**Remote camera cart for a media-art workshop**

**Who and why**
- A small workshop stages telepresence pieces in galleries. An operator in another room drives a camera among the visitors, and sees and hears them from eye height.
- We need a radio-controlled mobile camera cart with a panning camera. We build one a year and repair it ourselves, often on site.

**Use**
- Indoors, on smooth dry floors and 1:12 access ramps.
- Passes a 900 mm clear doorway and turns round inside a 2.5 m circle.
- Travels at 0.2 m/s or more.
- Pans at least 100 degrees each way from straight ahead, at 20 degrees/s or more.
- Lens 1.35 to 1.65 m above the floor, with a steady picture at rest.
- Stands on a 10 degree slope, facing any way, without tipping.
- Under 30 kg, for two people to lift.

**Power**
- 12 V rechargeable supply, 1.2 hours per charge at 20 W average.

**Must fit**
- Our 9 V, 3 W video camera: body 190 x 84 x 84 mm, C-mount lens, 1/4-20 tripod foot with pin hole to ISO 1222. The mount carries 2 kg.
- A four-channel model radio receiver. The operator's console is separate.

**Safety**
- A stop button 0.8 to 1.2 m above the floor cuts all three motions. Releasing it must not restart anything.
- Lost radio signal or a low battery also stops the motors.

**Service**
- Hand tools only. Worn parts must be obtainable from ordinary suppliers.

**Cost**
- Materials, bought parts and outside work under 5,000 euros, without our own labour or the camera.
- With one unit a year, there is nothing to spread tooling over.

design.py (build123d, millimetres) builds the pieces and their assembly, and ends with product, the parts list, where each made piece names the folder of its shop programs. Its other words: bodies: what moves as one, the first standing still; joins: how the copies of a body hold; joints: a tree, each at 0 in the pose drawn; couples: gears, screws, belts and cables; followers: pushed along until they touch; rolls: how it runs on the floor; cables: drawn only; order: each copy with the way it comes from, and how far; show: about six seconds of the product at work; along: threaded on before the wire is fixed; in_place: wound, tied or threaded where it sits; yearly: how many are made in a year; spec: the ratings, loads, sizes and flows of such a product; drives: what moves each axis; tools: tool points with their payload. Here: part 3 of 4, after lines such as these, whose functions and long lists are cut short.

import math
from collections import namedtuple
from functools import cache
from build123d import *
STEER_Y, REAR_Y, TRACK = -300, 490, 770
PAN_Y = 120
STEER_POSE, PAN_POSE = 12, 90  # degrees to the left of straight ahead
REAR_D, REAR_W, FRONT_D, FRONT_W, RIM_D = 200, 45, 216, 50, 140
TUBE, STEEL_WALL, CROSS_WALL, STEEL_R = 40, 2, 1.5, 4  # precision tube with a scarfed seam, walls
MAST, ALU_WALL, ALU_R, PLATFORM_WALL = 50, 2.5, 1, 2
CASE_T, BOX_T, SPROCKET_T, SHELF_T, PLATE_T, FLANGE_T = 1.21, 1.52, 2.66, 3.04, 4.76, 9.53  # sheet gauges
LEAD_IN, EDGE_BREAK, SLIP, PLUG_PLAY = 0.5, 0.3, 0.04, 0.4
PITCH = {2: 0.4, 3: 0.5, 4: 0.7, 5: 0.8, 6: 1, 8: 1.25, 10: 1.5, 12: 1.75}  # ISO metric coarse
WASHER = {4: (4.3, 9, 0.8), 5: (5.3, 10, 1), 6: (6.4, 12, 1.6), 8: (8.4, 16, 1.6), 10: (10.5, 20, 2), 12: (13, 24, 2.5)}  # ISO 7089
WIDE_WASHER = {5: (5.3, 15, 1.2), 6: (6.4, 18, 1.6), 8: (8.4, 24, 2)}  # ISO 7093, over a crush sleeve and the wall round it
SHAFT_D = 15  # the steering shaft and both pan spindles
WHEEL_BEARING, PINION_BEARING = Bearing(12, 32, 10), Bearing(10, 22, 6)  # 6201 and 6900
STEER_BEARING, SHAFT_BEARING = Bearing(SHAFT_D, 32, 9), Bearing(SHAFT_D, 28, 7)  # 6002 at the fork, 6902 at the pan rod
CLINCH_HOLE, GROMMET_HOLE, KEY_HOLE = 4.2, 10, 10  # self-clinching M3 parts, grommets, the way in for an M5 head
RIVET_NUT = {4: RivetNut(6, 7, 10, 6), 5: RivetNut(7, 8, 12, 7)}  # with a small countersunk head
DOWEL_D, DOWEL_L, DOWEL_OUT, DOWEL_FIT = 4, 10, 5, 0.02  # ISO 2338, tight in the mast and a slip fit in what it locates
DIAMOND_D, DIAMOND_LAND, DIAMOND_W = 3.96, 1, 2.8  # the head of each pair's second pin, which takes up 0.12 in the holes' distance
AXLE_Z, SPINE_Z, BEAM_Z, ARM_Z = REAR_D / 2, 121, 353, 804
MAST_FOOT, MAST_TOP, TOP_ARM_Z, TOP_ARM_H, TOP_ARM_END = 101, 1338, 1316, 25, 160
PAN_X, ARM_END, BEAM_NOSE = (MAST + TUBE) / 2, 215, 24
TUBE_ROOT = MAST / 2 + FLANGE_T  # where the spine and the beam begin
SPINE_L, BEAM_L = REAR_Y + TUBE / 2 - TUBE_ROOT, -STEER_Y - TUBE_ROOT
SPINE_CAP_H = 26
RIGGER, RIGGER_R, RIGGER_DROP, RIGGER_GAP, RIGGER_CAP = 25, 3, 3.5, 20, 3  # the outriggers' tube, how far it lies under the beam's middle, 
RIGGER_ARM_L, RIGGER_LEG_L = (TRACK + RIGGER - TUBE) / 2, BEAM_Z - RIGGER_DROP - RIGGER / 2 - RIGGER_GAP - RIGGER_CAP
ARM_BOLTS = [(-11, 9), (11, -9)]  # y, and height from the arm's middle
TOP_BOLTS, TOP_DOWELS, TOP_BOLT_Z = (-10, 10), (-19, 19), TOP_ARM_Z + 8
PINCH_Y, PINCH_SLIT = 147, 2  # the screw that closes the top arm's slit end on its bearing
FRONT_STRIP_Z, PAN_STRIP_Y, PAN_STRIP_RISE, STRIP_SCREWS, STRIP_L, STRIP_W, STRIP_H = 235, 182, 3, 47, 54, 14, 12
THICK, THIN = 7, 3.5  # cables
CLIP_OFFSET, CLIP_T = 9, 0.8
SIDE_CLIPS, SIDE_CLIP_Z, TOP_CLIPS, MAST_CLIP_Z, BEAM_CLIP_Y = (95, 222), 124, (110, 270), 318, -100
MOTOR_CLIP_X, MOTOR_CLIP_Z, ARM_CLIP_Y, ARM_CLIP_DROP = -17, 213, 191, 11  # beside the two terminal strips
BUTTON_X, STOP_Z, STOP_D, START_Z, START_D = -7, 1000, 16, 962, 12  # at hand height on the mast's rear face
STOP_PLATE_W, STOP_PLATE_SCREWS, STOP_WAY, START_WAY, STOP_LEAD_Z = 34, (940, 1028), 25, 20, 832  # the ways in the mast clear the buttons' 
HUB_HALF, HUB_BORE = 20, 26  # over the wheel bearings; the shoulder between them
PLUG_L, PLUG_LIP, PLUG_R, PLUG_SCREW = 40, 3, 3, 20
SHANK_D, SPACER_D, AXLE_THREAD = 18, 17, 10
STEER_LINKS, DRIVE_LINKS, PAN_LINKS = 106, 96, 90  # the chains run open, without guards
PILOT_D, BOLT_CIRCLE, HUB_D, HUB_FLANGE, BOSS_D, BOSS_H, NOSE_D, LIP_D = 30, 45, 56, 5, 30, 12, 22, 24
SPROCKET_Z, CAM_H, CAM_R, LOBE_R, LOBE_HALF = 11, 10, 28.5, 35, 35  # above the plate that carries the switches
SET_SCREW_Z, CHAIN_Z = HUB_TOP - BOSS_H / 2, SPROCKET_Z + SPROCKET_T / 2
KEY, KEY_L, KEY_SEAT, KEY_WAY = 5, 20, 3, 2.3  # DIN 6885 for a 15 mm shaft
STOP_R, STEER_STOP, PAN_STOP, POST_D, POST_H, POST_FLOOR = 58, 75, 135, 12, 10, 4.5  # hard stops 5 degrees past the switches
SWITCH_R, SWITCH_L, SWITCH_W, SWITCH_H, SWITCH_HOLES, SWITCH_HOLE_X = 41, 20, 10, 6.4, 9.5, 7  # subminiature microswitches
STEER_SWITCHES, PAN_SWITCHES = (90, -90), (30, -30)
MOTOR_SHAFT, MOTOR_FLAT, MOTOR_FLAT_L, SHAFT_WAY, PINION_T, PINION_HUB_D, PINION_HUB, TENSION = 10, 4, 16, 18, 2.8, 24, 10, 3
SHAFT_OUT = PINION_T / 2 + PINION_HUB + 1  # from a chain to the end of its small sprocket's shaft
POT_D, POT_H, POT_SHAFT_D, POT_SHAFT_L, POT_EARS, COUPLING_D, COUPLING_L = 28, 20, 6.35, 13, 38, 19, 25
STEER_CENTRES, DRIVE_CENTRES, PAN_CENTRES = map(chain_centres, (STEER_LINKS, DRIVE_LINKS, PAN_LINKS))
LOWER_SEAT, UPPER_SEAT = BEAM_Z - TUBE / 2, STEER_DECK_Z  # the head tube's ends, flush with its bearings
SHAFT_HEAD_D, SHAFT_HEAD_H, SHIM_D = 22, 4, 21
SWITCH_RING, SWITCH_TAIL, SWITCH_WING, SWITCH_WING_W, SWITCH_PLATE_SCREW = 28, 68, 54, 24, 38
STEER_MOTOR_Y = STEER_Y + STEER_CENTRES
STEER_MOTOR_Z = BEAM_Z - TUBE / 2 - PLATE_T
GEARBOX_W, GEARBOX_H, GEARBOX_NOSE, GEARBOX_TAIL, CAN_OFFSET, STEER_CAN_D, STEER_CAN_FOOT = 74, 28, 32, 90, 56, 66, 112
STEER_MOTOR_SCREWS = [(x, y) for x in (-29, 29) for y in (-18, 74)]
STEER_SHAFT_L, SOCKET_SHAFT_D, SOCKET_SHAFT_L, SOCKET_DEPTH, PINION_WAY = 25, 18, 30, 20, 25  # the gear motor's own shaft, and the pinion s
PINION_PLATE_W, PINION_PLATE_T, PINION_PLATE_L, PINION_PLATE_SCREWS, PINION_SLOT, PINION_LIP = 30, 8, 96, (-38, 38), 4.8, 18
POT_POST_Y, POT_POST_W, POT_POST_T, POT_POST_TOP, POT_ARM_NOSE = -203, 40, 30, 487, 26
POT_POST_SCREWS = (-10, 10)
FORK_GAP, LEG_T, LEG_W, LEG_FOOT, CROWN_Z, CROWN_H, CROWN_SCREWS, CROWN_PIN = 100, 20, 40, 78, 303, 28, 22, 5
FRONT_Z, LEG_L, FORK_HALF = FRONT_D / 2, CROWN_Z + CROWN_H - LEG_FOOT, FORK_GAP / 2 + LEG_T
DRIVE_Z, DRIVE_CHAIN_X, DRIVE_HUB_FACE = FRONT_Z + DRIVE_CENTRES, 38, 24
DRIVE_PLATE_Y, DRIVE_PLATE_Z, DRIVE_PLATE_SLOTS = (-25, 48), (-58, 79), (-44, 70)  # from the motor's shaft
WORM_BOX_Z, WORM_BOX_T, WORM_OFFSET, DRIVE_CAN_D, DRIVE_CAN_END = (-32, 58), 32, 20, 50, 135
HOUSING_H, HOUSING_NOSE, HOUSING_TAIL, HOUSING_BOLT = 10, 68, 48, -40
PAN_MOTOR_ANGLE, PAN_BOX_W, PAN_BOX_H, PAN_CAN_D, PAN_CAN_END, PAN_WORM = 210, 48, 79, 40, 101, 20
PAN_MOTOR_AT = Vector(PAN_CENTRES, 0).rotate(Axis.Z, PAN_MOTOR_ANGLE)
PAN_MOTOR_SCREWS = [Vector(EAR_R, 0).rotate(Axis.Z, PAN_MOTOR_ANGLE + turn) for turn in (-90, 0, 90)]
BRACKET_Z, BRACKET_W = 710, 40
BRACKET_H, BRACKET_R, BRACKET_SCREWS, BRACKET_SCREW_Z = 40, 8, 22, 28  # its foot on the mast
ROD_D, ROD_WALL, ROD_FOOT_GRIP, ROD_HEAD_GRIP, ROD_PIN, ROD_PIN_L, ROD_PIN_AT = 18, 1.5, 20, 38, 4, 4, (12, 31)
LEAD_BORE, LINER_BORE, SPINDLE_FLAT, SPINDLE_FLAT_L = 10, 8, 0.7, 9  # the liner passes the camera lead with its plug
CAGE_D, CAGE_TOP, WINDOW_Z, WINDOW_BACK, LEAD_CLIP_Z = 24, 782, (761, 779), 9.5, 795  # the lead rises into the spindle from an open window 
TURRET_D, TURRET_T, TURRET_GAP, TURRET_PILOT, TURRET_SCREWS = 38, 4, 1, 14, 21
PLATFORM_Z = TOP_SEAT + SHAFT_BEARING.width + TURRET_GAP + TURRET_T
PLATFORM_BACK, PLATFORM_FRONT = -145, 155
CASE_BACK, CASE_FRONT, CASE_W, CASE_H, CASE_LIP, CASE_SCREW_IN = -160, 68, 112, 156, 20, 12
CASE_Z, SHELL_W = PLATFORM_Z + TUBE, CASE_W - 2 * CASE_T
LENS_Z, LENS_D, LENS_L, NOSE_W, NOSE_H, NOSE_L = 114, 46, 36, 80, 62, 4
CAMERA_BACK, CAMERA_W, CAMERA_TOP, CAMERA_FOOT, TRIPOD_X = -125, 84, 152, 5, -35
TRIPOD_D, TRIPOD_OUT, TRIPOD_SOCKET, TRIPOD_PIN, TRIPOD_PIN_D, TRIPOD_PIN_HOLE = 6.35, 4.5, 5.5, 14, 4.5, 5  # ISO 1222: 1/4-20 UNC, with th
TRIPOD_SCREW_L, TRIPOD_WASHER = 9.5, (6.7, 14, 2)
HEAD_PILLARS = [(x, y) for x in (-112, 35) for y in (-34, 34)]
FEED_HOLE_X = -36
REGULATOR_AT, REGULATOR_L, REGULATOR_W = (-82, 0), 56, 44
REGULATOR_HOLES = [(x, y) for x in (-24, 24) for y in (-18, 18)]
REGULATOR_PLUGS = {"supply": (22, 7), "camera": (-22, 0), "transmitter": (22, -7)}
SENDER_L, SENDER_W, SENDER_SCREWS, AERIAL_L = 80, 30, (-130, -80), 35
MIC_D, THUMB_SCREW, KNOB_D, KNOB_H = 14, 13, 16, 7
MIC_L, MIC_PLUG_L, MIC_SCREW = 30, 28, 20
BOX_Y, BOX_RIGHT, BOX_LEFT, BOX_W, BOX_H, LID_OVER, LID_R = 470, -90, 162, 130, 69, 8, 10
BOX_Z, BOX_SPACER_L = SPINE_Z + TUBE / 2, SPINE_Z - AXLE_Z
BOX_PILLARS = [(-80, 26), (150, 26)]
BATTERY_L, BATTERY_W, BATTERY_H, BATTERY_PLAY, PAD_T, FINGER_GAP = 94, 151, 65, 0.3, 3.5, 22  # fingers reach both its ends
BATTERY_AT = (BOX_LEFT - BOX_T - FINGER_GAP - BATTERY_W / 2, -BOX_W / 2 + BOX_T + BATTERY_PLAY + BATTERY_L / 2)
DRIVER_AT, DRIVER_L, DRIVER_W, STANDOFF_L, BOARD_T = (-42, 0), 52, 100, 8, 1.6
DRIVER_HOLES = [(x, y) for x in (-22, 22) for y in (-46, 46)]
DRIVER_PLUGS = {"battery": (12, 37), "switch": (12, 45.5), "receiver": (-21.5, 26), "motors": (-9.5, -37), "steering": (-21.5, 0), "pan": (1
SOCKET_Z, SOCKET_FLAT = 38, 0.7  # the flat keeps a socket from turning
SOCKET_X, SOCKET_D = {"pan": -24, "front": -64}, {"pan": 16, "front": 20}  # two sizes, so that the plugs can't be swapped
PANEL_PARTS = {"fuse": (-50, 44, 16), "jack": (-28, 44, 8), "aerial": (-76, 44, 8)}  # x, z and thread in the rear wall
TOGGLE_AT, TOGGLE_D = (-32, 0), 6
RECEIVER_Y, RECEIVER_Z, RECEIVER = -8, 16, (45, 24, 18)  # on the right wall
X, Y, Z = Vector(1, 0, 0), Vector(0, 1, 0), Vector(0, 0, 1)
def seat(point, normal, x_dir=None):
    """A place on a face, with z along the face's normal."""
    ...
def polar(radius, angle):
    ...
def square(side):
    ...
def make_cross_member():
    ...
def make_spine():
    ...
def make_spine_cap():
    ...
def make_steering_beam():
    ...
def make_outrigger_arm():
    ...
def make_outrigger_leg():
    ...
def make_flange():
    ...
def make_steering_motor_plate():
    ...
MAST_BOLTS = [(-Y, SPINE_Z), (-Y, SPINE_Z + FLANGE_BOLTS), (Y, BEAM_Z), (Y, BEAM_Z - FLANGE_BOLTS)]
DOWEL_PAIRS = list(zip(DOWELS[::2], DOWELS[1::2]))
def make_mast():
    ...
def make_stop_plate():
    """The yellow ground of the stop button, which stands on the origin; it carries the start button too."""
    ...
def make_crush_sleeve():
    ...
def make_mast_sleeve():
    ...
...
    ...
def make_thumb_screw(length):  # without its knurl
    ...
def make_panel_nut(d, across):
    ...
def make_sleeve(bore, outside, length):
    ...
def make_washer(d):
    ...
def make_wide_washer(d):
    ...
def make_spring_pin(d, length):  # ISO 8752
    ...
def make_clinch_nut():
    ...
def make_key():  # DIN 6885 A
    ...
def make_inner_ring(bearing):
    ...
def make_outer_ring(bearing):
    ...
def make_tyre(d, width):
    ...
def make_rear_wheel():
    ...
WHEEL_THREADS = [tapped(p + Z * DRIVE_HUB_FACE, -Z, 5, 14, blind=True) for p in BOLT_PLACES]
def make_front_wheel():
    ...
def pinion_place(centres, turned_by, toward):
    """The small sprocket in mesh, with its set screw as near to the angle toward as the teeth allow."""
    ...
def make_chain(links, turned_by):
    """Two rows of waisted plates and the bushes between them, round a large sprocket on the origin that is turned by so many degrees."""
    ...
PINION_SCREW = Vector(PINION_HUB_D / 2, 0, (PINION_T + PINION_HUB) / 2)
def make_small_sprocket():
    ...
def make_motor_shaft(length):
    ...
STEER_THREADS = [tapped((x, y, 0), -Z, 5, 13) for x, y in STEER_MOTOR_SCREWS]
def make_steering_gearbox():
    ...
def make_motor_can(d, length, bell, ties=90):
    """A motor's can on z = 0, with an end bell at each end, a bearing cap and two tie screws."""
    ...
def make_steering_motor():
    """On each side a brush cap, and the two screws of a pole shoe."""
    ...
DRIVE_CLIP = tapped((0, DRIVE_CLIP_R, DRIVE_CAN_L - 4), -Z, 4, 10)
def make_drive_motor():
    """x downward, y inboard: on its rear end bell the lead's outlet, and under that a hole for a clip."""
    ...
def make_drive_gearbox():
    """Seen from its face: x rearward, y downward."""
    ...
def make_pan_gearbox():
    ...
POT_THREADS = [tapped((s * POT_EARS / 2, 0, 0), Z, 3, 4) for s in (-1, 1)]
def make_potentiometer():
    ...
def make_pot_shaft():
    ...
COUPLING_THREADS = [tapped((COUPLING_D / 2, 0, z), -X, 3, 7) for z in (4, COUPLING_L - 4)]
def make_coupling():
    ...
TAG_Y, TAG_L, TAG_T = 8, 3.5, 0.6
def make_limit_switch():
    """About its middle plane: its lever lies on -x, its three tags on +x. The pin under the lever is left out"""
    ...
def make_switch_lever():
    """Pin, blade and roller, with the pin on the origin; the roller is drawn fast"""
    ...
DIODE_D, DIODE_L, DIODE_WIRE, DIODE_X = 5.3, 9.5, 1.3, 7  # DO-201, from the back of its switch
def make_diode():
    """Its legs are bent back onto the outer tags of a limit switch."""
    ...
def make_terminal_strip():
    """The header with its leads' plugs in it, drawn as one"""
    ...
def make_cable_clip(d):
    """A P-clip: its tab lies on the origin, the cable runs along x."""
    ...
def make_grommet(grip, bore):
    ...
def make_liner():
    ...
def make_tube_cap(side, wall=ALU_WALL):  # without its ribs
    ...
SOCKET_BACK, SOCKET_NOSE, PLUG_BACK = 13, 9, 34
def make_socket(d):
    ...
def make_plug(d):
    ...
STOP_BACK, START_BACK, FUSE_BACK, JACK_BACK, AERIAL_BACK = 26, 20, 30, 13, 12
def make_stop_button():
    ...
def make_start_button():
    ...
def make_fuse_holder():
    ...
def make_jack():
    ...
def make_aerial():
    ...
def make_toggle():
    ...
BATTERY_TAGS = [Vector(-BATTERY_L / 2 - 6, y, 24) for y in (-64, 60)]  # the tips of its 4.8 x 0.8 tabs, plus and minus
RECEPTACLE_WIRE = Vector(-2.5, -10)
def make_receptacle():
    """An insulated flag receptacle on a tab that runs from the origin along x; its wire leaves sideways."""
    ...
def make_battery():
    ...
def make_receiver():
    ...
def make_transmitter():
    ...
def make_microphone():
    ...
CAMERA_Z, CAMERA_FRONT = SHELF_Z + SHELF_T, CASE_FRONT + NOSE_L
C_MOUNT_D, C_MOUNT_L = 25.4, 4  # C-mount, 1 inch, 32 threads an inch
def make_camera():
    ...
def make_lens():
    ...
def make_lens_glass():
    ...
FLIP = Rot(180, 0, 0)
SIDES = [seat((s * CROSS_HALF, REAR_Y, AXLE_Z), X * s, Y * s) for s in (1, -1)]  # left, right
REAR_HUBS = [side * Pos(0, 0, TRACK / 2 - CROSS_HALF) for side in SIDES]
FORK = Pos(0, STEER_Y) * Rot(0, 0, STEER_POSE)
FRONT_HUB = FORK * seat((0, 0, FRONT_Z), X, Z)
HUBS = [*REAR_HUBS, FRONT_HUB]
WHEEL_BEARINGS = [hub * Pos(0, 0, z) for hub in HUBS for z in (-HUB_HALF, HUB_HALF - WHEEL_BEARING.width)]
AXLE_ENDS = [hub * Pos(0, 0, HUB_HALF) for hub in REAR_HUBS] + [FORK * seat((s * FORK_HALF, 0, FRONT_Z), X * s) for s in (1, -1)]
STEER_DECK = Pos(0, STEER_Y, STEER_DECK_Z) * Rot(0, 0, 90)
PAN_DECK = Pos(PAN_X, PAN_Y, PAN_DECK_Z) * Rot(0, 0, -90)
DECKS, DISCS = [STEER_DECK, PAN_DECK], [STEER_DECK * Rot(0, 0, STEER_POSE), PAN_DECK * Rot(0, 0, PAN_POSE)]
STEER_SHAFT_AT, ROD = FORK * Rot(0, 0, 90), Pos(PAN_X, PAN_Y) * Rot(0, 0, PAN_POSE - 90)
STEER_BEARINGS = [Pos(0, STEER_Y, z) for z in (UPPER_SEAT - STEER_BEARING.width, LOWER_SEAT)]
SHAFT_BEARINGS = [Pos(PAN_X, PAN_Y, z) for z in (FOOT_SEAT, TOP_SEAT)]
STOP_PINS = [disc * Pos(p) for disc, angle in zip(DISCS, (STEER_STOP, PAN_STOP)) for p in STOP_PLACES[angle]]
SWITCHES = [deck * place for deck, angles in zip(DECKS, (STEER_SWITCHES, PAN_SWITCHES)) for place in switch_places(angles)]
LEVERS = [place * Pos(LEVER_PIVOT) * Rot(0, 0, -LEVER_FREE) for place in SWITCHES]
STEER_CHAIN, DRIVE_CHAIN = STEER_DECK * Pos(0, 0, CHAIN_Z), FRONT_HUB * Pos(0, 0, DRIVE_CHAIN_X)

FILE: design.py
PAN_CHAIN, PAN_PHASE = PAN_DECK * Pos(0, 0, CHAIN_Z) * Rot(0, 0, PAN_MOTOR_ANGLE), PAN_POSE - PAN_MOTOR_ANGLE
PINIONS = [STEER_CHAIN * pinion_place(STEER_CENTRES, STEER_POSE, 90), DRIVE_CHAIN * pinion_place(DRIVE_CENTRES, 0, 90), PAN_CHAIN * pinion_place(PAN_CENTRES, PAN_PHASE, 0)]
DRIVE_SHAFT_X, PAN_SHAFT_Z = FORK_HALF + PLATE_T - DRIVE_CHAIN_X, CHAIN_Z + PLATE_T  # gearbox face to chain
PINION_SHAFT_AT, PINION_PLATE = PINIONS[0] * Pos(0, 0, SOCKET_SHAFT_FOOT - STEER_SHAFT_Z) * FLIP, Pos(0, STEER_MOTOR_Y, BEAM_Z + TUBE / 2)
STEER_MOTOR = Pos(0, STEER_MOTOR_Y, STEER_MOTOR_Z)
RIGGER_ARMS = [Pos(0, STEER_Y, BEAM_Z - RIGGER_DROP) * Rot(0, 0, turn) * Pos(TUBE / 2, 0) for turn in (0, 180)]  # left, right
RIGGER_LEGS = [arm * Pos(RIGGER_ARM_L - RIGGER / 2, 0, -RIGGER / 2) * FLIP for arm in RIGGER_ARMS]
DRIVE_PLATE = FORK * seat((FORK_HALF, 0, DRIVE_Z), X, Y)
DRIVE_MOTOR = DRIVE_PLATE * Pos(0, 0, PLATE_T) * Rot(180, 0, 0)
DRIVE_CAN = DRIVE_MOTOR * seat((DRIVE_PLATE_Y[1] + 4, -WORM_OFFSET, -DRIVE_CAN_D / 2 - 1), X, Y)
PAN_MOTOR = PAN_DECK * Pos(PAN_MOTOR_AT - Z * PLATE_T)
PAN_CAN = PAN_MOTOR * seat((-PAN_WORM, PAN_BOX_W / 2 + 2, PAN_CAN_D / 2 - PAN_BOX_H), Y, Z)
POT_POST = Pos(0, POT_POST_Y, BEAM_Z + TUBE / 2)
POTS = [seat((0, STEER_Y, POT_POST_TOP), -Z, -Y), Pos(PAN_X, PAN_Y, BRACKET_Z)]
COUPLINGS = [pot * Pos(0, 0, POT_H + 1) * Rot(0, 0, 45 * s) for pot, s in zip(POTS, (1, -1))]
MAST_BOLT_PLACES = [seat(face * MAST / 2 + Z * z, face) for face, z in MAST_BOLTS]
STRIPS = [seat((0, MAST / 2, FRONT_STRIP_Z), Y, Z), seat((PAN_X + TUBE / 2, PAN_STRIP_Y, ARM_Z + PAN_STRIP_RISE), X, Y)]
PAN_STRIP_FOOT = ARM_Z + PAN_STRIP_RISE - STRIP_W / 2
THICK_CLIPS = [*[seat((TUBE / 2, y, SIDE_CLIP_Z), X, -Y) for y in SIDE_CLIPS], *[seat((-CLIP_OFFSET, y, BOX_Z), Z, -Y) for y in TOP_CLIPS],
               seat((MAST / 2, 0, MAST_CLIP_Z + CLIP_OFFSET), X, -Y), seat((-TUBE / 2, BEAM_CLIP_Y, BEAM_Z), -X, -Y),
               seat((MOTOR_CLIP_X, MAST / 2, MOTOR_CLIP_Z), Y, -X), seat((PAN_X + TUBE / 2, ARM_CLIP_Y, ARM_Z - ARM_CLIP_DROP), X, Z)]
LEAD_CLIP = seat((PAN_X - TUBE / 2, PAN_Y - CLIP_OFFSET, LEAD_CLIP_Z), -X, Z)
FORK_CLIP = DRIVE_CAN * Pos(DRIVE_CLIP.at)  # it holds the drive motor's loop behind the tyre at any lock
STOP_PLATE = seat((BUTTON_X, MAST / 2, STOP_Z), Y, -X)
BUTTONS = [STOP_PLATE * Pos(0, z - STOP_Z, BOX_T) for z in (STOP_Z, START_Z)]
BRACKET_NUTS = [seat((s * BRACKET_SCREWS / 2, MAST / 2, BRACKET_Z - PLATE_T + BRACKET_SCREW_Z), Y) for s in (-1, 1)]
STOP_PLATE_NUTS, PINION_PLATE_NUTS = [STOP_PLATE * Pos(0, z - STOP_Z) for z in STOP_PLATE_SCREWS], [PINION_PLATE * Pos(0, y) for y in PINION_PLATE_SCREWS]
RIVET_NUTS = [*THICK_CLIPS, LEAD_CLIP, *BRACKET_NUTS, *STOP_PLATE_NUTS, *PINION_PLATE_NUTS]
PLATFORM, CASE = ROD * Pos(0, 0, PLATFORM_Z), ROD * Pos(0, 0, CASE_Z)
HOOD = CASE * Pos(0, 0, CASE_H) * Rot(180, 0, 0)
MIC = PLATFORM * seat((PLATFORM_FRONT, 0, TUBE / 2), X, Y)
LIP_NUTS = [half * seat(at, normal) for half, nuts in ((CASE, CHASSIS_NUTS), (HOOD, HOOD_NUTS)) for at, normal in nuts]
BOX = Pos(0, BOX_Y, BOX_Z)
DRIVER, REGULATOR = BOX * Pos(*DRIVER_AT, STANDOFF_L), CASE * Pos(*REGULATOR_AT, STANDOFF_L)
STANDOFFS = [BOX * Pos(p) for p in shifted(DRIVER_HOLES, DRIVER_AT)] + [CASE * Pos(p) for p in shifted(REGULATOR_HOLES, REGULATOR_AT)]
SOCKETS = {name: BOX * seat((x, -BOX_W / 2, SOCKET_Z), -Y, Z) for name, x in SOCKET_X.items()}
PANEL = {name: BOX * seat((x, BOX_W / 2, z), Y, Z) for name, (x, z, _) in PANEL_PARTS.items()}
BATTERY, TOGGLE = BOX * Pos(*BATTERY_AT, BOX_T) * Rot(0, 0, -90), BOX * Pos(*TOGGLE_AT, BOX_H + SHELF_T) * Rot(0, 0, 90)


def over(places, height):
    return [place * Pos(0, 0, height) for place in places]


def copies(piece, places):
    return [place * piece for place in places]


if __name__ == "__main__":
    steer_motor_screws = [STEER_MOTOR * Pos(x, y, PLATE_T) for x, y in STEER_MOTOR_SCREWS]
    drive_plate_screws = [DRIVE_PLATE * Pos(0, y, PLATE_T) for y in DRIVE_PLATE_SLOTS]
    pan_motor_screws = [PAN_MOTOR * Pos(p + Z * PLATE_T) for p in PAN_MOTOR_SCREWS]
    arm_heads = [seat((PAN_X + TUBE / 2, y, ARM_Z + z), X) for y, z in ARM_BOLTS]
    arm_nuts = [seat((-MAST / 2, y, ARM_Z + z), -X) for y, z in ARM_BOLTS]
    top_heads = [seat((-MAST / 2, y, TOP_BOLT_Z), -X) for y in TOP_BOLTS]
    deck_nuts = [seat((PAN_X, PAN_Y - x, ARM_Z - TUBE / 2), -Z) for x in (STOP_R, HOUSING_BOLT)]
    box_bolts = [seat((x, BOX_Y + y, AXLE_Z + TUBE / 2 - CROSS_WALL), -Z) for x, y in BOX_PILLARS]
    head_pillars = [CASE * Pos(p) for p in HEAD_PILLARS]
    box_pillars = [BOX * Pos(p) for p in BOX_PILLARS]
    fence_screws = [BOX * place for place in FENCE_SCREW_PLACES]
    pinion_bearing = PINION_PLATE * Pos(0, 0, PINION_PLATE_T - PINION_BEARING.width)
    slot_washers = pan_motor_screws + over(PINION_PLATE_NUTS, PINION_PLATE_T)
    tripod = CASE * Pos(TRIPOD_X, 0, SHELF_Z) * FLIP
    lens = CASE * seat((CAMERA_FRONT, 0, LENS_Z), X)
    assembly = Compound(children=[
        Pos(0, REAR_Y, AXLE_Z) * make_cross_member(),  # Cross member-1
        Pos(0, TUBE_ROOT, SPINE_Z) * make_spine(),  # Spine-1
        seat((0, TUBE_ROOT + SPINE_L, BOX_Z - (STEEL_WALL + SPINE_CAP_H) / 2), Y, X) * make_spine_cap(),  # Spine cap-1
        *copies(make_flange(), [seat((0, MAST / 2, SPINE_Z), Y, -X), seat((0, -MAST / 2, BEAM_Z), -Y, -X)]),  # Flange
        Pos(0, STEER_Y, BEAM_Z) * make_steering_beam(),  # Steering beam-1
        *copies(make_outrigger_arm(), RIGGER_ARMS),  # Outrigger arm
        *copies(make_outrigger_leg(), RIGGER_LEGS),  # Outrigger leg
        *copies(make_tube_cap(RIGGER, CROSS_WALL), [arm * seat((RIGGER_ARM_L, 0, 0), X, Y) for arm in RIGGER_ARMS] + over(RIGGER_LEGS, RIGGER_LEG_L)),  # Outrigger cap
        STEER_MOTOR * make_steering_motor_plate(),  # Steering motor plate-1
        Location() * make_mast(),  # Mast-1
        *copies(make_dowel(), [seat(at + way * (DOWEL_OUT - DOWEL_L), way) for (at, way), _ in DOWEL_PAIRS]),  # Dowel
        *copies(make_diamond_pin(), [seat(at + way * (DOWEL_OUT - DOWEL_L), way, dowel - at) for (dowel, _), (at, way) in DOWEL_PAIRS]),  # Diamond pin
        Pos(0, 0, MAST_TOP) * make_tube_cap(MAST),  # Mast cap-1
        *copies(make_crush_sleeve(), over(MAST_BOLT_PLACES, ALU_WALL - MAST)),  # Crush sleeve
        *copies(make_wide_washer(8), MAST_BOLT_PLACES),  # Mast washer
        *copies(make_hex_bolt(8, 60), over(MAST_BOLT_PLACES, WIDE_WASHER[8][2])),  # Mast bolt
        *copies(make_axle_plug(), SIDES),  # Axle plug
        *copies(make_stub_axle(), SIDES),  # Stub axle
        *copies(make_cap_screw(6, 25), [side * seat((0, -TUBE / 2, -PLUG_SCREW), -Y) for side in SIDES]),  # Axle screw
        *copies(make_rear_wheel(), REAR_HUBS),  # Rear wheel
        *copies(make_tyre(REAR_D, REAR_W), REAR_HUBS),  # Rear tyre
        FRONT_HUB * make_front_wheel(),  # Front wheel-1
        FRONT_HUB * make_tyre(FRONT_D, FRONT_W),  # Front tyre-1
        *copies(make_outer_ring(WHEEL_BEARING), WHEEL_BEARINGS),  # Wheel bearing outer
        *copies(make_inner_ring(WHEEL_BEARING), WHEEL_BEARINGS),  # Wheel bearing inner
        *copies(make_hub_spacer(), over(HUBS, WHEEL_BEARING.width - HUB_HALF)),  # Hub spacer
        *copies(make_washer(AXLE_THREAD), AXLE_ENDS),  # Axle washer
        *copies(make_locknut(AXLE_THREAD), over(AXLE_ENDS, WASHER[AXLE_THREAD][2])),  # Axle nut
        Pos(0, STEER_Y, LOWER_SEAT) * make_head_tube(),  # Head tube-1
        *copies(make_outer_ring(STEER_BEARING), STEER_BEARINGS),  # Steering bearing outer
        *copies(make_inner_ring(STEER_BEARING), STEER_BEARINGS),  # Steering bearing inner
        *copies(make_outer_ring(SHAFT_BEARING), SHAFT_BEARINGS),  # Shaft bearing outer
        *copies(make_inner_ring(SHAFT_BEARING), SHAFT_BEARINGS),  # Shaft bearing inner
        Pos(0, STEER_Y, LOWER_SEAT + STEER_BEARING.width) * make_inner_spacer(),  # Inner spacer-1
        STEER_DECK * Pos(0, 0, -SHELF_T) * make_switch_plate(),  # Switch plate-1
        *copies(make_rivet_nut(5), [STEER_DECK * Pos(x, 0, -SHELF_T) for x in (SWITCH_PLATE_SCREW, STOP_R)]),  # Beam rivet nut
        STEER_DECK * Pos(SWITCH_PLATE_SCREW, 0) * make_cap_screw(5, 16),  # Switch plate screw-1
        *copies(make_stop_post(), [deck * Pos(STOP_R, 0) for deck in DECKS]),  # Stop post
        STEER_DECK * Pos(STOP_R, 0, POST_FLOOR) * make_cap_screw(5, 20),  # Stop post screw-1
        *copies(make_limit_switch(), SWITCHES),  # Limit switch
        *copies(make_switch_lever(), LEVERS),  # Switch lever
        *copies(make_diode(), [place * Pos(SWITCH_W, 0) for place in SWITCHES]),  # Bypass diode
        *copies(make_pan_screw(2, 10), [deck * Pos(p + Z * SWITCH_H) for deck, angles in zip(DECKS, (STEER_SWITCHES, PAN_SWITCHES)) for p in switch_screws(angles)]),  # Switch screw
        STEER_MOTOR * make_steering_gearbox(),  # Steering gearbox-1
        STEER_MOTOR * Pos(0, CAN_OFFSET, -GEARBOX_H) * FLIP * make_steering_motor(),  # Steering motor-1
        PINIONS[0] * Pos(0, 0, -STEER_SHAFT_Z) * make_motor_shaft(STEER_SHAFT_L),  # Steering motor shaft-1
        PINION_SHAFT_AT * make_pinion_shaft(),  # Pinion shaft-1
        PINION_SHAFT_AT * seat(PINION_SHAFT_SCREW, X) * make_set_screw(5, 5),  # Pinion shaft screw-1
        PINION_PLATE * make_pinion_plate(),  # Pinion plate-1
        pinion_bearing * make_outer_ring(PINION_BEARING),  # Pinion bearing outer-1
        pinion_bearing * make_inner_ring(PINION_BEARING),  # Pinion bearing inner-1
        *copies(make_cap_screw(4, 20), over(PINION_PLATE_NUTS, PINION_PLATE_T + WASHER[4][2])),  # Pinion plate screw

        *copies(make_washer(5), steer_motor_screws + drive_plate_screws),  # Motor washer
        *copies(make_cap_screw(5, 16), over(steer_motor_screws + drive_plate_screws, WASHER[5][2])),  # Motor screw
        STEER_SHAFT_AT * make_steering_shaft(),  # Steering shaft-1
        STEER_SHAFT_AT * Pos(SHAFT_D / 2 - KEY_SEAT, 0, KEY_Z) * make_key(),  # Key-1
        FORK * Pos(0, 0, STEER_NUT_Z) * make_washer(12),  # Steering washer-1
        FORK * Pos(0, 0, STEER_NUT_Z + WASHER[12][2]) * make_locknut(12),  # Steering nut-1
        FORK * Pos(0, 0, CROWN_Z) * make_crown(),  # Crown-1
        FORK * Pos(0, 0, CROWN_Z + CROWN_H) * make_sleeve(SHAFT_D, SHIM_D, LOWER_SEAT - CROWN_Z - CROWN_H),  # Crown shim-1
        FORK * seat((0, -LEG_W / 2, CROWN_Z + CROWN_H / 2), -Y) * make_spring_pin(CROWN_PIN, LEG_W),  # Crown pin-1
        FORK * Pos(FORK_GAP / 2, 0) * make_motor_leg(),  # Motor leg-1
        FORK * Rot(0, 0, 180) * Pos(FORK_GAP / 2, 0) * make_fork_leg(),  # Fork leg-1
        *copies(make_countersunk_screw(6, 35), [FORK * seat((s * FORK_HALF, y * CROWN_SCREWS / 2, CROWN_Z + CROWN_H / 2), X * s) for s in (1, -1) for y in (-1, 1)]),  # Crown screw
        FRONT_HUB * make_front_axle(),  # Front axle-1
        *copies(make_fork_spacer(), [FRONT_HUB * Pos(0, 0, z) for z in (HUB_HALF, -FORK_GAP / 2)]),  # Fork spacer
        FRONT_HUB * make_sprocket_carrier(),  # Sprocket carrier-1
        FRONT_HUB * Pos(0, 0, CARRIER_FACE) * make_wheel_sprocket(),  # Wheel sprocket-1
        *copies(make_button_screw(5, 25), [FRONT_HUB * Pos(p + Z * (CARRIER_FACE + SPROCKET_T)) for p in BOLT_PLACES]),  # Carrier screw
        DRIVE_PLATE * make_drive_motor_plate(),  # Drive motor plate-1
        DRIVE_MOTOR * make_drive_gearbox(),  # Drive gearbox-1
        DRIVE_CAN * make_drive_motor(),  # Drive motor-1
        PINIONS[1] * Pos(0, 0, DRIVE_SHAFT_X) * FLIP * make_motor_shaft(DRIVE_SHAFT_X + PINION_T / 2 + 1),  # Drive motor shaft-1
        *copies(make_countersunk_screw(5, 16), [DRIVE_PLATE * seat(p, -Z) for p in DRIVE_MOTOR_SCREWS]),  # Gearbox screw
        *copies(make_small_sprocket(), PINIONS),  # Small sprocket
        *copies(make_set_screw(5, 8), [place * seat(PINION_SCREW, X) for place in PINIONS]),  # Sprocket set screw
        STEER_CHAIN * make_chain(STEER_LINKS, STEER_POSE),  # Steering chain-1
        DRIVE_CHAIN * make_chain(DRIVE_LINKS, 0),  # Drive chain-1
        PAN_CHAIN * make_chain(PAN_LINKS, PAN_PHASE),  # Pan chain-1
        *copies(make_sprocket_hub(), DISCS),  # Sprocket hub
        *copies(make_large_sprocket(), over(DISCS, SPROCKET_Z)),  # Large sprocket
        *copies(make_limit_cam(), over(DISCS, SPROCKET_Z - CAM_H)),  # Limit cam
        *copies(make_button_screw(5, 16), [disc * Pos(p + Z * (FLANGE_Z + HUB_FLANGE)) for disc in DISCS for p in BOLT_PLACES]),  # Hub screw
        *copies(make_set_screw(5, 8), [disc * seat((0, SHAFT_D / 2 - flat + 8, SET_SCREW_Z), Y) for disc, flat in zip(DISCS, (0, SPINDLE_FLAT))]),  # Hub set screw
        *copies(make_cap_screw(4, 10), [place * Pos(0, 0, SPROCKET_Z) * FLIP for place in STOP_PINS]),  # Stop screw
        *copies(make_locknut(4), over(STOP_PINS, FLANGE_Z)),  # Stop nut
        POT_POST * make_pot_post(),  # Pot post-1
        *copies(make_cap_screw(5, 12), [POT_POST * Pos(x, 0, -STEEL_WALL) * FLIP for x in POT_POST_SCREWS]),  # Post screw
        POT_POST * Pos(0, 0, POT_POST_H) * make_pot_arm(),  # Pot arm-1
        *copies(make_button_screw(5, 16), [POT_POST * Pos(x, 0, POT_POST_H + PLATE_T) for x in POT_POST_SCREWS]),  # Pot arm screw
        *copies(make_potentiometer(), POTS),  # Potentiometer
        *copies(make_pot_shaft(), POTS),  # Potentiometer shaft
        *copies(make_button_screw(3, 8), [pot * seat(hole.at - Z * PLATE_T, -Z) for pot in POTS for hole in POT_THREADS]),  # Potentiometer screw
        *copies(make_coupling(), COUPLINGS),  # Coupling
        *copies(make_set_screw(3, 6), [place * seat((POT_SHAFT_D / 2 + 6, 0, hole.at.Z), X) for place in COUPLINGS for hole in COUPLING_THREADS]),  # Coupling set screw
        Pos(PAN_X, 0, ARM_Z) * make_pan_arm(),  # Pan arm-1
        *copies(make_tube_cap(TUBE), [seat((PAN_X, y, ARM_Z), way, X) for y, way in ((-MAST / 2, -Y), (ARM_END, Y))]),  # Arm cap
        *copies(make_arm_sleeve(), over(arm_heads, ALU_WALL - TUBE)),  # Arm sleeve
        *copies(make_mast_sleeve(), over(arm_nuts + top_heads, ALU_WALL - MAST)),  # Mast sleeve
        *copies(make_wide_washer(6), arm_heads + top_heads),  # Arm washer
        *copies(make_hex_bolt(6, 100), over(arm_heads, WIDE_WASHER[6][2])),  # Arm bolt
        *copies(make_flange_nut(), arm_nuts),  # Arm nut
        PAN_DECK * Pos(0, 0, -PLATE_T - HOUSING_H) * make_foot_housing(),  # Foot housing-1
        PAN_DECK * Pos(0, 0, -PLATE_T) * make_pan_plate(),  # Pan plate-1
        PAN_DECK * Pos(STOP_R, 0, POST_FLOOR) * make_cap_screw(5, 70),  # Stop post bolt-1
        PAN_DECK * Pos(HOUSING_BOLT, 0) * make_cap_screw(5, 65),  # Housing bolt-1
        *copies(make_housing_sleeve(), over(deck_nuts, ALU_WALL - TUBE)),  # Housing sleeve
        *copies(make_wide_washer(5), deck_nuts),  # Housing washer
        *copies(make_locknut(5), over(deck_nuts, WIDE_WASHER[5][2])),  # Housing nut
        PAN_MOTOR * make_pan_gearbox(),  # Pan gearbox-1
        PAN_CAN * make_motor_can(PAN_CAN_D, PAN_CAN_END - PAN_BOX_W / 2 - 2, 8),  # Pan motor-1
        PINIONS[2] * Pos(0, 0, -PAN_SHAFT_Z) * make_motor_shaft(PAN_SHAFT_Z + SHAFT_OUT),  # Pan motor shaft-1
        *copies(make_washer(4), slot_washers),  # Slot washer
        *copies(make_button_screw(4, 12), over(pan_motor_screws, WASHER[4][2])),  # Pan motor screw
        Pos(0, MAST / 2, BRACKET_Z - PLATE_T) * make_pot_bracket(),  # Pot bracket-1
        *copies(make_button_screw(4, 16), over(BRACKET_NUTS, PLATE_T)),  # Bracket screw
        ROD * make_lower_spindle(),  # Lower spindle-1
        ROD * make_pan_rod(),  # Pan rod-1
        ROD * make_upper_spindle(),  # Upper spindle-1
        ROD * Pos(0, 0, LOWER_SPINDLE.bore_from) * make_liner(),  # Liner-1
        *copies(make_spring_pin(ROD_PIN, ROD_PIN_L), [ROD * seat((0, s * (LEAD_BORE / 2 + ROD_PIN_L), z), Y * s) for z in ROD_PIN_Z for s in (-1, 1)]),  # Rod pin
        Pos(PAN_X, 0, TOP_ARM_Z) * make_top_arm(),  # Top arm-1
        seat((PAN_X + TUBE / 2, PINCH_Y, TOP_ARM_Z + TOP_ARM_H / 2), X) * make_cap_screw(5, 30),  # Pinch screw-1
        *copies(make_hex_bolt(6, 65), over(top_heads, WIDE_WASHER[6][2])),  # Top arm bolt
        PLATFORM * make_platform(),  # Platform-1
        *copies(make_platform_sleeve(), [PLATFORM * Pos(x, y, PLATFORM_WALL) for x, y in square(TURRET_SCREWS)]),  # Platform sleeve
        *copies(make_cap_screw(4, 45), [CASE * Pos(x, y, CASE_T) for x, y in square(TURRET_SCREWS)]),  # Platform screw
        MIC * make_microphone_holder(),  # Microphone holder-1
        MIC * Pos(0, 0, PLUG_LIP) * make_microphone(),  # Microphone-1
        MIC * seat((SLIP - MIC_D / 2 - 16, 0, -THUMB_SCREW), -X) * make_thumb_screw(16),  # Thumb screw-1
        PLATFORM * Pos(0, 0, PLATFORM_WALL) * make_transmitter(),  # Video transmitter-1
        *copies(make_button_screw(3, 6), [PLATFORM * Pos(x, 0) * FLIP for x in SENDER_SCREWS]),  # Transmitter screw
        PLATFORM * Pos(PLATFORM_FRONT - MIC_SCREW, 0) * FLIP * make_button_screw(3, 8),  # Holder screw-1
        CASE * make_head_chassis(),  # Head chassis-1
        HOOD * make_head_hood(),  # Head hood-1
        *copies(make_side_panel(), [CASE * seat(((CASE_BACK + CASE_FRONT) / 2, s * SHELL_W / 2, CASE_H / 2), Y * s, X) for s in (-1, 1)]),  # Side panel
        *copies(make_clinch_nut(), [place * FLIP for place in over(LIP_NUTS, -CASE_T) + over(fence_screws, -2 * BOX_T)]),  # Clinch nut
        *copies(make_button_screw(3, 6), over(LIP_NUTS, CASE_T)),  # Case screw
        *copies(make_pillar(), over(head_pillars, CASE_T)),  # Pillar
        *copies(make_lid_pillar(), over(box_pillars, BOX_T)),  # Lid pillar
        CASE * Pos(0, 0, SHELF_Z) * make_camera_shelf(),  # Camera shelf-1
        *copies(make_button_screw(5, 12), over(box_pillars, BOX_H + SHELF_T) + over(head_pillars, CAMERA_Z) + [place * FLIP for place in head_pillars]),  # Pillar screw
        CASE * make_camera(),  # Camera-1
        tripod * make_sleeve(*TRIPOD_WASHER),  # Tripod washer-1
        tripod * Pos(0, 0, TRIPOD_WASHER[2]) * make_button_screw(TRIPOD_D, TRIPOD_SCREW_L),  # Tripod screw-1
        CASE * Pos(TRIPOD_X + TRIPOD_PIN, 0, CAMERA_Z + TRIPOD_OUT) * make_spring_pin(TRIPOD_PIN_D, 8),  # Tripod pin-1
        lens * make_lens(),  # Lens-1
        lens * make_lens_glass(),  # Lens glass-1
        REGULATOR * make_regulator_board(),  # Regulator board-1
        CASE * Pos(FEED_HOLE_X, 0, CASE_T) * make_grommet(CASE_T + PLATFORM_WALL, 7.6),  # Head grommet-1
        CASE * Pos(0, 0, CASE_T) * make_grommet(CASE_T + PLATFORM_WALL, THIN),  # Lead grommet-1
        seat((BUTTON_X, MAST / 2, STOP_LEAD_Z), Y) * make_grommet(ALU_WALL, THIN),  # Mast grommet-1
        STOP_PLATE * make_stop_plate(),  # Stop plate-1
        *copies(make_button_screw(4, 10), over(STOP_PLATE_NUTS, BOX_T)),  # Stop plate screw
        BUTTONS[0] * make_stop_button(),  # Stop button-1
        BUTTONS[1] * make_start_button(),  # Start button-1
        BOX * make_rear_box(),  # Rear box-1
        BOX * Pos(0, 0, BOX_H) * make_box_lid(),  # Box lid-1
        *copies(make_box_spacer(), over(box_pillars, -BOX_SPACER_L)),  # Box spacer
        *copies(make_cap_screw(5, 35), box_bolts),  # Box bolt
        *copies(make_battery_fence(), [BOX * fence for fence in FENCES]),  # Battery fence
        *copies(make_button_screw(3, 5), fence_screws),  # Fence screw
        BATTERY * make_battery(),  # Battery-1
        *copies(make_receptacle(), [BATTERY * Pos(tag) for tag in BATTERY_TAGS]),  # Battery receptacle
        BOX * Pos(*BATTERY_AT, BOX_H - PAD_T) * make_battery_pad(),  # Battery pad-1
        DRIVER * make_driver_board(),  # Driver board-1
        *copies(make_sleeve(3, CLINCH_HOLE, STANDOFF_L), STANDOFFS),  # Standoff
        *copies(make_button_screw(3, 6), over(STANDOFFS, STANDOFF_L + BOARD_T)),  # Board screw
        BOX * seat((BOX_T + BOX_RIGHT, RECEIVER_Y, RECEIVER_Z), X, Y) * make_receiver(),  # Receiver-1
        SOCKETS["pan"] * make_socket(SOCKET_D["pan"]),  # Socket-1
        SOCKETS["front"] * make_socket(SOCKET_D["front"]),  # Front socket-1
        SOCKETS["pan"] * make_plug(SOCKET_D["pan"]),  # Pan plug-1
        SOCKETS["front"] * make_plug(SOCKET_D["front"]),  # Front plug-1
        PANEL["fuse"] * make_fuse_holder(),  # Fuse holder-1
        PANEL["jack"] * make_jack(),  # Charging jack-1
        PANEL["aerial"] * make_aerial(),  # Aerial-1
        *copies(make_panel_nut(16, 19), [place * Pos(0, 0, -BOX_T) * FLIP for place in (SOCKETS["pan"], PANEL["fuse"], BUTTONS[0])]),  # Panel nut
        SOCKETS["front"] * Pos(0, 0, -BOX_T) * FLIP * make_panel_nut(SOCKET_D["front"], 23),  # Socket nut-1
        BUTTONS[1] * Pos(0, 0, -BOX_T) * FLIP * make_panel_nut(START_D, 14),  # Button nut-1
        *copies(make_panel_nut(8, 11), [PANEL[name] * Pos(0, 0, -BOX_T) * FLIP for name in ("jack", "aerial")]),  # Jack nut
        TOGGLE * make_toggle(),  # Main switch-1
        TOGGLE * make_panel_nut(TOGGLE_D, 10),  # Switch nut-1
        *copies(make_terminal_strip(), STRIPS),  # Terminal strip
        *copies(make_button_screw(3, 10), [strip * Pos(s * STRIP_SCREWS / 2, 0, STRIP_H / 2) for strip in STRIPS for s in (-1, 1)]),  # Strip screw
        *copies(make_cable_clip(THICK), [*THICK_CLIPS, FORK_CLIP]),  # Cable clip
        LEAD_CLIP * make_cable_clip(THIN),  # Lead clip-1
        *copies(make_button_screw(4, 10), over([*THICK_CLIPS, LEAD_CLIP, FORK_CLIP], 2 * CLIP_T)),  # Clip screw
        *copies(make_rivet_nut(4), RIVET_NUTS),  # Rivet nut
    ])

# ================================================================ The product
def named(piece, *numbers):
    return [f"{piece}-{n}" for n in numbers]


def first(piece, count):
    return named(piece, *range(1, count + 1))


def one(*pieces):
    return [f"{piece}-1" for piece in pieces]


def xyz(vector):
    return [round(v, 4) for v in Vector(vector)]


def point(place, *at):
    return (place * Pos(*at)).position


def facing(place, way=Z):
    return point(place, way) - place.position


def made(piece, material, finish):
    return {piece: {"folder": piece.lower().replace(" ", "_"), "material": material, "finish": finish}}


def unit(name, finish, material, grams, threads=()):
    return {"bought": name, "finish": finish, "material": material, "grams": grams, **({"threads": list(threads)} if threads else {})}


def thread(d, pitch, start, end, male=False):
    return {"male": male, "d": d, "pitch": pitch, "from": xyz(start), "to": xyz(end)}


def tappings(holes):
    pitches = {**PITCH, TRIPOD_D: 25.4 / 20, C_MOUNT_D: 25.4 / 32}
    return [thread(h.d, round(pitches[h.d], 3), h.at, h.at + h.along * h.depth) for h in holes]


def put(names, way, travel):
    return {"put": [names] if isinstance(names, str) else names, "from": xyz(way), "travel": travel}


def group(name, steps, way, travel):
    return [{"group": name, "steps": steps}, put(f"@{name}", way, travel)]


def bearing(kind, n, way, travel=40):
    return put(named(f"{kind} bearing outer", n) + named(f"{kind} bearing inner", n), way, travel)


def run(body, corners, radius, place=Location()):
    """A cable's points and directions along straight runs, with bends of the radius or the largest that fits."""
    corners = [point(place, Vector(c)) for c in corners]
    ways = [(b - a).normalized() for a, b in zip(corners, corners[1:])]
    lengths = [(b - a).length for a, b in zip(corners, corners[1:])]
    slopes = [0, *(math.tan(math.radians(a.get_angle(b)) / 2) for a, b in zip(ways, ways[1:])), 0]
    points = [(corners[0], ways[0])]
    for k in range(1, len(ways)):
        reach = slopes[k] * min(radius, lengths[k - 1] / (slopes[k - 1] + slopes[k]), lengths[k] / (slopes[k] + slopes[k + 1]))
        points += [(corners[k] - ways[k - 1] * reach, ways[k - 1]), (corners[k] + ways[k] * reach, ways[k])]
    points.append((corners[-1], ways[-1]))
    return [[body, xyz(p), xyz(way)] for k, (p, way) in enumerate(points) if not k or (p - points[k - 1][0]).length > 0.5]


def cable(d, finish, *runs):
    return {"d": d, "finish": finish, "through": [p for part in runs for p in part]}


def wire(body, place, finish, corners, d=2.5):
    return cable(d, finish, run(body, corners, 4 * d, place))


def header(at, plugs, name, height=0, dx=0):
    """Over one of a board's sockets."""
    return at[0] + plugs[name][0] + dx, at[1] + plugs[name][1], height or STANDOFF_L + BOARD_T


def onto_driver(name, height, dx=0):
    return [header(DRIVER_AT, DRIVER_PLUGS, name, height, dx), header(DRIVER_AT, DRIVER_PLUGS, name, 0, dx)]


def off_regulator(name, height):
    return [header(REGULATOR_AT, REGULATOR_PLUGS, name), header(REGULATOR_AT, REGULATOR_PLUGS, name, height)]


def from_plug(name, length):
    return [point(SOCKETS[name], 0, 0, PLUG_BACK), point(SOCKETS[name], 0, 0, PLUG_BACK + length)]


def from_switch(k, length):
    """A switch's lead is soldered on with its diode."""
    return [point(SWITCHES[k], SWITCH_W + DIODE_X + DIODE_WIRE / 2 + more, TAG_Y - 1.5, 0) for more in (0, length)]


def from_battery(k, length):
    return [BATTERY_WIRES[k], BATTERY_WIRES[k] - X * length]


def from_panel(name, depth, length, dx=0):
    """Inward from the back of a part in the box's rear wall."""
    x, z, _ = PANEL_PARTS[name]
    return [(x + dx, BOX_W / 2 - depth - more, z) for more in (0, length)]


def through_clip(clip, d, before, after, aside=(0, 0)):
    return [point(clip, x, CLIP_OFFSET + aside[0], d / 2 + CLIP_T + aside[1]) for x in (before, after)]


def to_front_strip(k):
    """The way of the three sensor leads along the beam's right side."""
    aside, z = tuple(polar(1.8, 120 * (k - 1)))[:2], FRONT_STRIP_Z + 4 + 4 * k
    return [*through_clip(THICK_CLIPS[5], THICK, 45, -25, aside), (-31 - 3.2 * k, -42, 362), (-31 - 3.2 * k, 0, 362), (-31 - 3.2 * k, 0, z), (-31 - 3.2 * k, 32, z), (-STRIP_W / 2, 32, z)]


def to_pan_strip(k):
    """The way of the two switch leads and the stop lead along the pan arm's right side and under it."""
    y, z = PAN_STRIP_Y - 7 - 3.5 * k, 820 - 3.2 * k
    return [(18.5, 95, z), (18.5, y, z), (18.5, y, 776), (71, y, 776), (71, y, PAN_STRIP_FOOT)]


BATTERY_WIRES = [point(BOX.inverse() * BATTERY, tag + RECEPTACLE_WIRE) for tag in BATTERY_TAGS]
FUSE_TAG = Vector(PANEL_PARTS["fuse"][0] + 6, BOX_W / 2 - FUSE_BACK + 6, PANEL_PARTS["fuse"][1])  # on its side
LEAD_X = PAN_X - TUBE / 2 - THIN / 2 - CLIP_T
LEAD_R = (PAN_X - LEAD_X) / 2  # the camera lead turns up into the spindle in a half circle that doesn't move; the pan only twists the 0.6 m in the rod
BRASS, ACETAL, FOAM = "brass C260", "acetal (POM)", "foam"
STEEL, TURNING_STEEL, SHAFT_STEEL = "mild steel S235", "free-cutting steel 11SMnPb30", "steel C45"
BAR, SECTION, SHEET, HARD_SHEET = "aluminium 6061-T6", "aluminium 6063-T6", "aluminium 5052-H32", "aluminium 7075-T6"
WHITE, CREAM, BLACK, SHEATH = "#f3f2ec paint", "#efe9cf paint", "#161414 paint", "black rubber"
# Torques in N m: M4 2.5, M5 5, M6 8, M8 20, the axle nuts and the steering nut 25, but the pinch screw only 1, or it squeezes its bearing tight. The crush sleeves then bear 130 MPa at most.
FASTENERS = {  # screws without a locknut go in with medium threadlocker, which has no join here
    "ISO7089 M4": ["Slot washer"], "ISO7089 M5": ["Motor washer"], "ISO2338 4x10": ["Dowel"],
    "ISO7089 M10": ["Axle washer"], "ISO7089 M12": ["Steering washer"], "ISO10511 M4": ["Stop nut"], "ISO7040 M5": ["Housing nut"],
    "ISO7040 M10": ["Axle nut"], "ISO7040 M12": ["Steering nut"], "ISO4017 M6x65": ["Top arm bolt"], "ISO4017 M6x100": ["Arm bolt"], "ISO4017 M8x60": ["Mast bolt"],
    "ISO4762 M4x10": ["Stop screw"], "ISO4762 M4x20": ["Pinion plate screw"], "ISO4762 M4x45": ["Platform screw"], "ISO4762 M5x12": ["Post screw"], "ISO4762 M5x16": ["Switch plate screw", "Motor screw"], "ISO4762 M5x20": ["Stop post screw"],
    "ISO4762 M5x30": ["Pinch screw"], "ISO4762 M5x65": ["Housing bolt"], "ISO4762 M5x70": ["Stop post bolt"], "ISO4762 M5x35": ["Box bolt"], "ISO4762 M6x25": ["Axle screw"],
    "ISO7380 M3x5": ["Fence screw"], "ISO7380 M3x6": ["Transmitter screw", "Case screw", "Board screw"], "ISO7380 M3x8": ["Potentiometer screw", "Holder screw"], "ISO7380 M3x10": ["Strip screw"],
    "ISO7380 M4x10": ["Clip screw", "Stop plate screw"], "ISO7380 M4x12": ["Pan motor screw"], "ISO7380 M4x16": ["Bracket screw"], "ISO7380 M5x12": ["Pillar screw"],
    "ISO7380 M5x16": ["Hub screw", "Pot arm screw"], "ISO7380 M5x25": ["Carrier screw"], "ISO10642 M5x16": ["Gearbox screw"], "ISO10642 M6x35": ["Crown screw"],
    "ISO7045 M2x10": ["Switch screw"], "ISO4026 M3x6": ["Coupling set screw"], "ISO4026 M5x5": ["Pinion shaft screw"], "ISO4026 M5x8": ["Sprocket set screw", "Hub set screw"],
    "CLINCH M3": ["Clinch nut"], "STANDOFF M3x8": ["Standoff"], "ISO4035 M6x0.75": ["Switch nut"], "JACK 5.5x2.1": ["Charging jack"],
    **{f"BEARING {size}": [f"{kind} bearing outer", f"{kind} bearing inner"] for size, kind in ((6201, "Wheel"), (6002, "Steering"), (6902, "Shaft"), (6900, "Pinion"))}}
STEER_UNIT = "DC gear motor 12 V 15 W, offset spur gearbox, 15 rpm, 1.6 N m; 3.2 N m at its driver's limit of 2.1 A; with thermal cut-out"  # a large frame with a slow winding, hence the few watts
DRIVE_UNIT = "DC worm gear motor 12 V 30 W, 60 rpm, 1.35 N m; 2.8 N m at its driver's limit of 4.6 A; with thermal cut-out"
PAN_UNIT = "DC worm and spur gear motor 12 V 5 W, 12 rpm, 0.36 N m; 0.9 N m at its driver's limit of 1 A; with thermal cut-out"
REAR_UNIT, FRONT_UNIT = "wheel 200 x 45 with rubber tyre, seats for 6201", "drive wheel 216 x 50 with rubber tyre, seats for 6201, 4 x M5"
POT_UNIT, SWITCH_UNIT = "potentiometer 10 k, 340 degrees, flange mount, shaft 6.35", "subminiature microswitch 5 A with hinged roller lever"
LENS_UNIT = "lens 16 mm f/1.6, C-mount"
AXLE_WAY, REARWARD = facing(FORK, X), facing(FORK, Y)


def rivet_nut(size):
    nut = RIVET_NUT[size]
    return unit(f"rivet nut M{size}, {nut.d} x {nut.length}, small countersunk head", "zinc steel", "steel", size - 3, [thread(size, PITCH[size], Z * (nut.thread - nut.length), Z * -nut.length)])


def panel_nut(d, grams):
    return unit(f"panel nut M{d} x 1", "nickel", "brass", grams, [thread(d, 1, Z * 0, Z * 3)])


def connector(socket, plug, d, rating, finish):
    return {socket: unit(f"circular panel socket, keyed, {d} mm, {rating}", "nickel", "zinc", d - 7, [thread(d, 1, Z * 0, Z * -8, True), thread(d, 1, Z * 2, Z * SOCKET_NOSE, True)]),
            plug: unit(f"circular cable plug, keyed, {d} mm, {rating}", finish, "PA6", d - 2, [thread(d, 1, Z * 3, Z * SOCKET_NOSE)])}


def wheel_steps(k, centre):
    way = facing(HUBS[k])
    return [{"put": centre}, bearing("Wheel", 2 * k + 1, -way), put(f"Hub spacer-{k + 1}", way, 50), bearing("Wheel", 2 * k + 2, way)]


def rear_wheel_steps(k):
    way, n = facing(SIDES[k]), k + 1
    return [put(f"Axle plug-{n}", way, 50), put(f"Stub axle-{n}", way, 55), put(f"Axle screw-{n}", -Z, 35),
            *group(f"rear wheel {n}", wheel_steps(k, [f"Rear wheel-{n}", f"Rear tyre-{n}"]), way, 70), put(f"Axle washer-{n}", way, 30), put(f"Axle nut-{n}", way, 30)]


def disc_steps(k):
    n = k + 1
    return [{"put": [f"Sprocket hub-{n}"]}, put(f"Large sprocket-{n}", -Z, 30), put(f"Limit cam-{n}", -Z, 30), put(named("Hub screw", *range(4 * k + 1, 4 * k + 5)), Z, 30),
            put(named("Stop screw", 2 * n - 1, 2 * n), -Z, 20), put(named("Stop nut", 2 * n - 1, 2 * n), Z, 15)]


def switch_steps(*numbers):
    return [step for n in numbers for step in (
        *group(f"switch {n}", [{"put": [f"Limit switch-{n}", f"Switch lever-{n}"]}, put(f"Bypass diode-{n}", facing(SWITCHES[n - 1], X), 10)], Z, 20),
        put(named("Switch screw", 2 * n - 1, 2 * n), Z, 20))]


def pinion_steps(k, way):
    return [put(f"Small sprocket-{k + 1}", way, 25), put(f"Sprocket set screw-{k + 1}", facing(PINIONS[k], X), 15)]


def pot_steps(k):
    n, way = k + 1, facing(POTS[k])
    return [put([f"Potentiometer-{n}", f"Potentiometer shaft-{n}"], way, 30), put(named("Potentiometer screw", 2 * n - 1, 2 * n), -way, 15), put(f"Coupling-{n}", way, 30),
            put(f"Coupling set screw-{2 * n - 1}", facing(COUPLINGS[k], X), 12)]


def clip_steps(clips):
    return [put(name, facing(RIVET_NUTS[n - 1]), 15) for n, clip in enumerate(clips, 1) for name in (f"Rivet nut-{n}", clip, f"Clip screw-{n}")]


def nut_steps(start):
    return [put(named("Clinch nut", start + k, start + k + 1), -facing(LIP_NUTS[start + k - 1]), 8) for k in (0, 2, 4)]


product = {
    "name": "Camera cart robot",
    "yearly": 1,  # built by hand, one at a time
    "pieces": {
        **made("Cross member", STEEL, WHITE), **made("Spine", STEEL, CREAM), **made("Spine cap", STEEL, CREAM), **made("Flange", STEEL, CREAM),
        **made("Steering beam", STEEL, CREAM), **made("Outrigger arm", STEEL, CREAM), **made("Outrigger leg", STEEL, CREAM), **made("Steering motor plate", STEEL, CREAM), **made("Mast", SECTION, WHITE), **made("Crush sleeve", BAR, "aluminium"),
        **made("Mast sleeve", BAR, "aluminium"), **made("Axle plug", BAR, "aluminium"), **made("Stub axle", TURNING_STEEL, "zinc steel"), **made("Front axle", TURNING_STEEL, "zinc steel"),
        **made("Hub spacer", BAR, "aluminium"), **made("Fork spacer", BAR, "aluminium"),

        **made("Large sprocket", HARD_SHEET, "aluminium"), **made("Wheel sprocket", HARD_SHEET, "black anodised aluminium"), **made("Sprocket hub", BAR, "aluminium"),
        **made("Sprocket carrier", BAR, "black anodised aluminium"), **made("Limit cam", BAR, "aluminium"), **made("Stop post", TURNING_STEEL, "zinc steel"),
        **made("Head tube", STEEL, CREAM), **made("Inner spacer", TURNING_STEEL, "zinc steel"), **made("Pinion shaft", TURNING_STEEL, "zinc steel"), **made("Pinion plate", BAR, "aluminium"),
        **made("Steering shaft", SHAFT_STEEL, "zinc steel"), **made("Switch plate", SHEET, "aluminium"), **made("Pot post", BAR, WHITE),
        **made("Pot arm", BAR, WHITE), **made("Crown", BAR, CREAM), **made("Fork leg", BAR, CREAM), **made("Motor leg", BAR, CREAM), **made("Drive motor plate", BAR, "aluminium"),
        **made("Pan arm", SECTION, WHITE), **made("Arm sleeve", BAR, "aluminium"), **made("Housing sleeve", BAR, "aluminium"),
        **made("Foot housing", BAR, WHITE), **made("Pan plate", BAR, "aluminium"), **made("Pot bracket", SHEET, WHITE),
        **made("Lower spindle", TURNING_STEEL, "zinc steel"), **made("Upper spindle", TURNING_STEEL, "zinc steel"), **made("Pan rod", BRASS, "brass"),
        **made("Top arm", BAR, WHITE), **made("Platform", SECTION, WHITE), **made("Platform sleeve", BAR, "aluminium"),
        **made("Microphone holder", ACETAL, "white plastic"), **made("Stop plate", SHEET, "yellow paint"),
        **made("Head chassis", SHEET, WHITE), **made("Head hood", SHEET, WHITE), **made("Side panel", SHEET, "#98a38f paint"),
        **made("Camera shelf", SHEET, "aluminium"), **made("Pillar", BAR, "aluminium"), **made("Regulator board", "FR4", "green plastic"),
        **made("Rear box", SHEET, BLACK), **made("Box lid", SHEET, CREAM), **made("Box spacer", BAR, "aluminium"), **made("Lid pillar", BAR, "aluminium"), **made("Battery fence", SHEET, "aluminium"),
        **made("Battery pad", FOAM, "black foam"), **made("Driver board", "FR4", "green plastic"),
        **{piece: {"bought": name} for name, pieces in FASTENERS.items() for piece in pieces},
        **{f"{name} washer": unit(f"large washer ISO 7093 M{d}", "zinc steel", "steel", grams) for name, d, grams in (("Housing", 5, 1.5), ("Arm", 6, 2.8), ("Mast", 8, 6.2))},
        "Diamond pin": unit(f"diamond dowel pin 4 m6 x 10, hardened and ground, head {DIAMOND_D} h6 with {DIAMOND_LAND} mm lands", "steel", "steel", 0.8),
        "Crown shim": unit("supporting washer DIN 988 15 x 21 x 2", "steel", "spring steel", 2.7),
        "Crown pin": unit("spring pin ISO 8752 5 x 40", "blackened steel", "spring steel", 4),
        "Rod pin": unit("spring pin ISO 8752 4 x 4", "zinc steel", "spring steel", 0.3),
        "Key": unit("parallel key DIN 6885 A 5 x 5 x 20", "steel", "steel C45", 4),
        "Tripod screw": unit("button head socket screw 1/4-20 UNC x 3/8", "zinc steel", "steel", 4, [thread(TRIPOD_D, 1.27, Z * 0, Z * -TRIPOD_SCREW_L, True)]),
        "Tripod washer": unit("washer for 1/4 inch, 6.7 x 14 x 2", "zinc steel", "steel", 1.9), "Tripod pin": unit("spring pin ISO 8752 4.5 x 8", "zinc steel", "spring steel", 0.7),
        "Thumb screw": unit("knurled thumb screw M4 x 16, knob 16 mm", "black plastic", "steel", 3, [thread(4, 0.7, Z * 0, Z * -16, True)]),
        "Arm nut": unit("serrated flange nut DIN 6923 M6", "zinc steel", "steel", 3, [thread(6, 1, Z * 0, Z * 6)]),
        "Rivet nut": rivet_nut(4), "Beam rivet nut": rivet_nut(5),
        "Panel nut": panel_nut(16, 3), "Socket nut": panel_nut(SOCKET_D["front"], 4), "Button nut": panel_nut(START_D, 1.4), "Jack nut": panel_nut(8, 1),
        "Mast cap": unit("ribbed plug for 50 mm square tube", "white plastic", "LDPE", 12), "Arm cap": unit("ribbed plug for 40 mm square tube", "white plastic", "LDPE", 8),
        "Outrigger cap": unit("ribbed plug for 25 mm square tube, 1.5 mm wall", "white plastic", "LDPE", 3),
        "Rear wheel": unit(REAR_UNIT, "#1a1414 plastic", "PP", 190), "Rear tyre": unit(REAR_UNIT, "black rubber", "rubber", 420),
        "Front wheel": unit(FRONT_UNIT, BLACK, "aluminium", 430, tappings(WHEEL_THREADS)), "Front tyre": unit(FRONT_UNIT, "black rubber", "rubber", 560),
        "Steering gearbox": unit(STEER_UNIT, "#b79c68 paint", "zinc", 620, tappings(STEER_THREADS)), "Steering motor": unit(STEER_UNIT, "#cfd5bb paint", "steel", 2500),
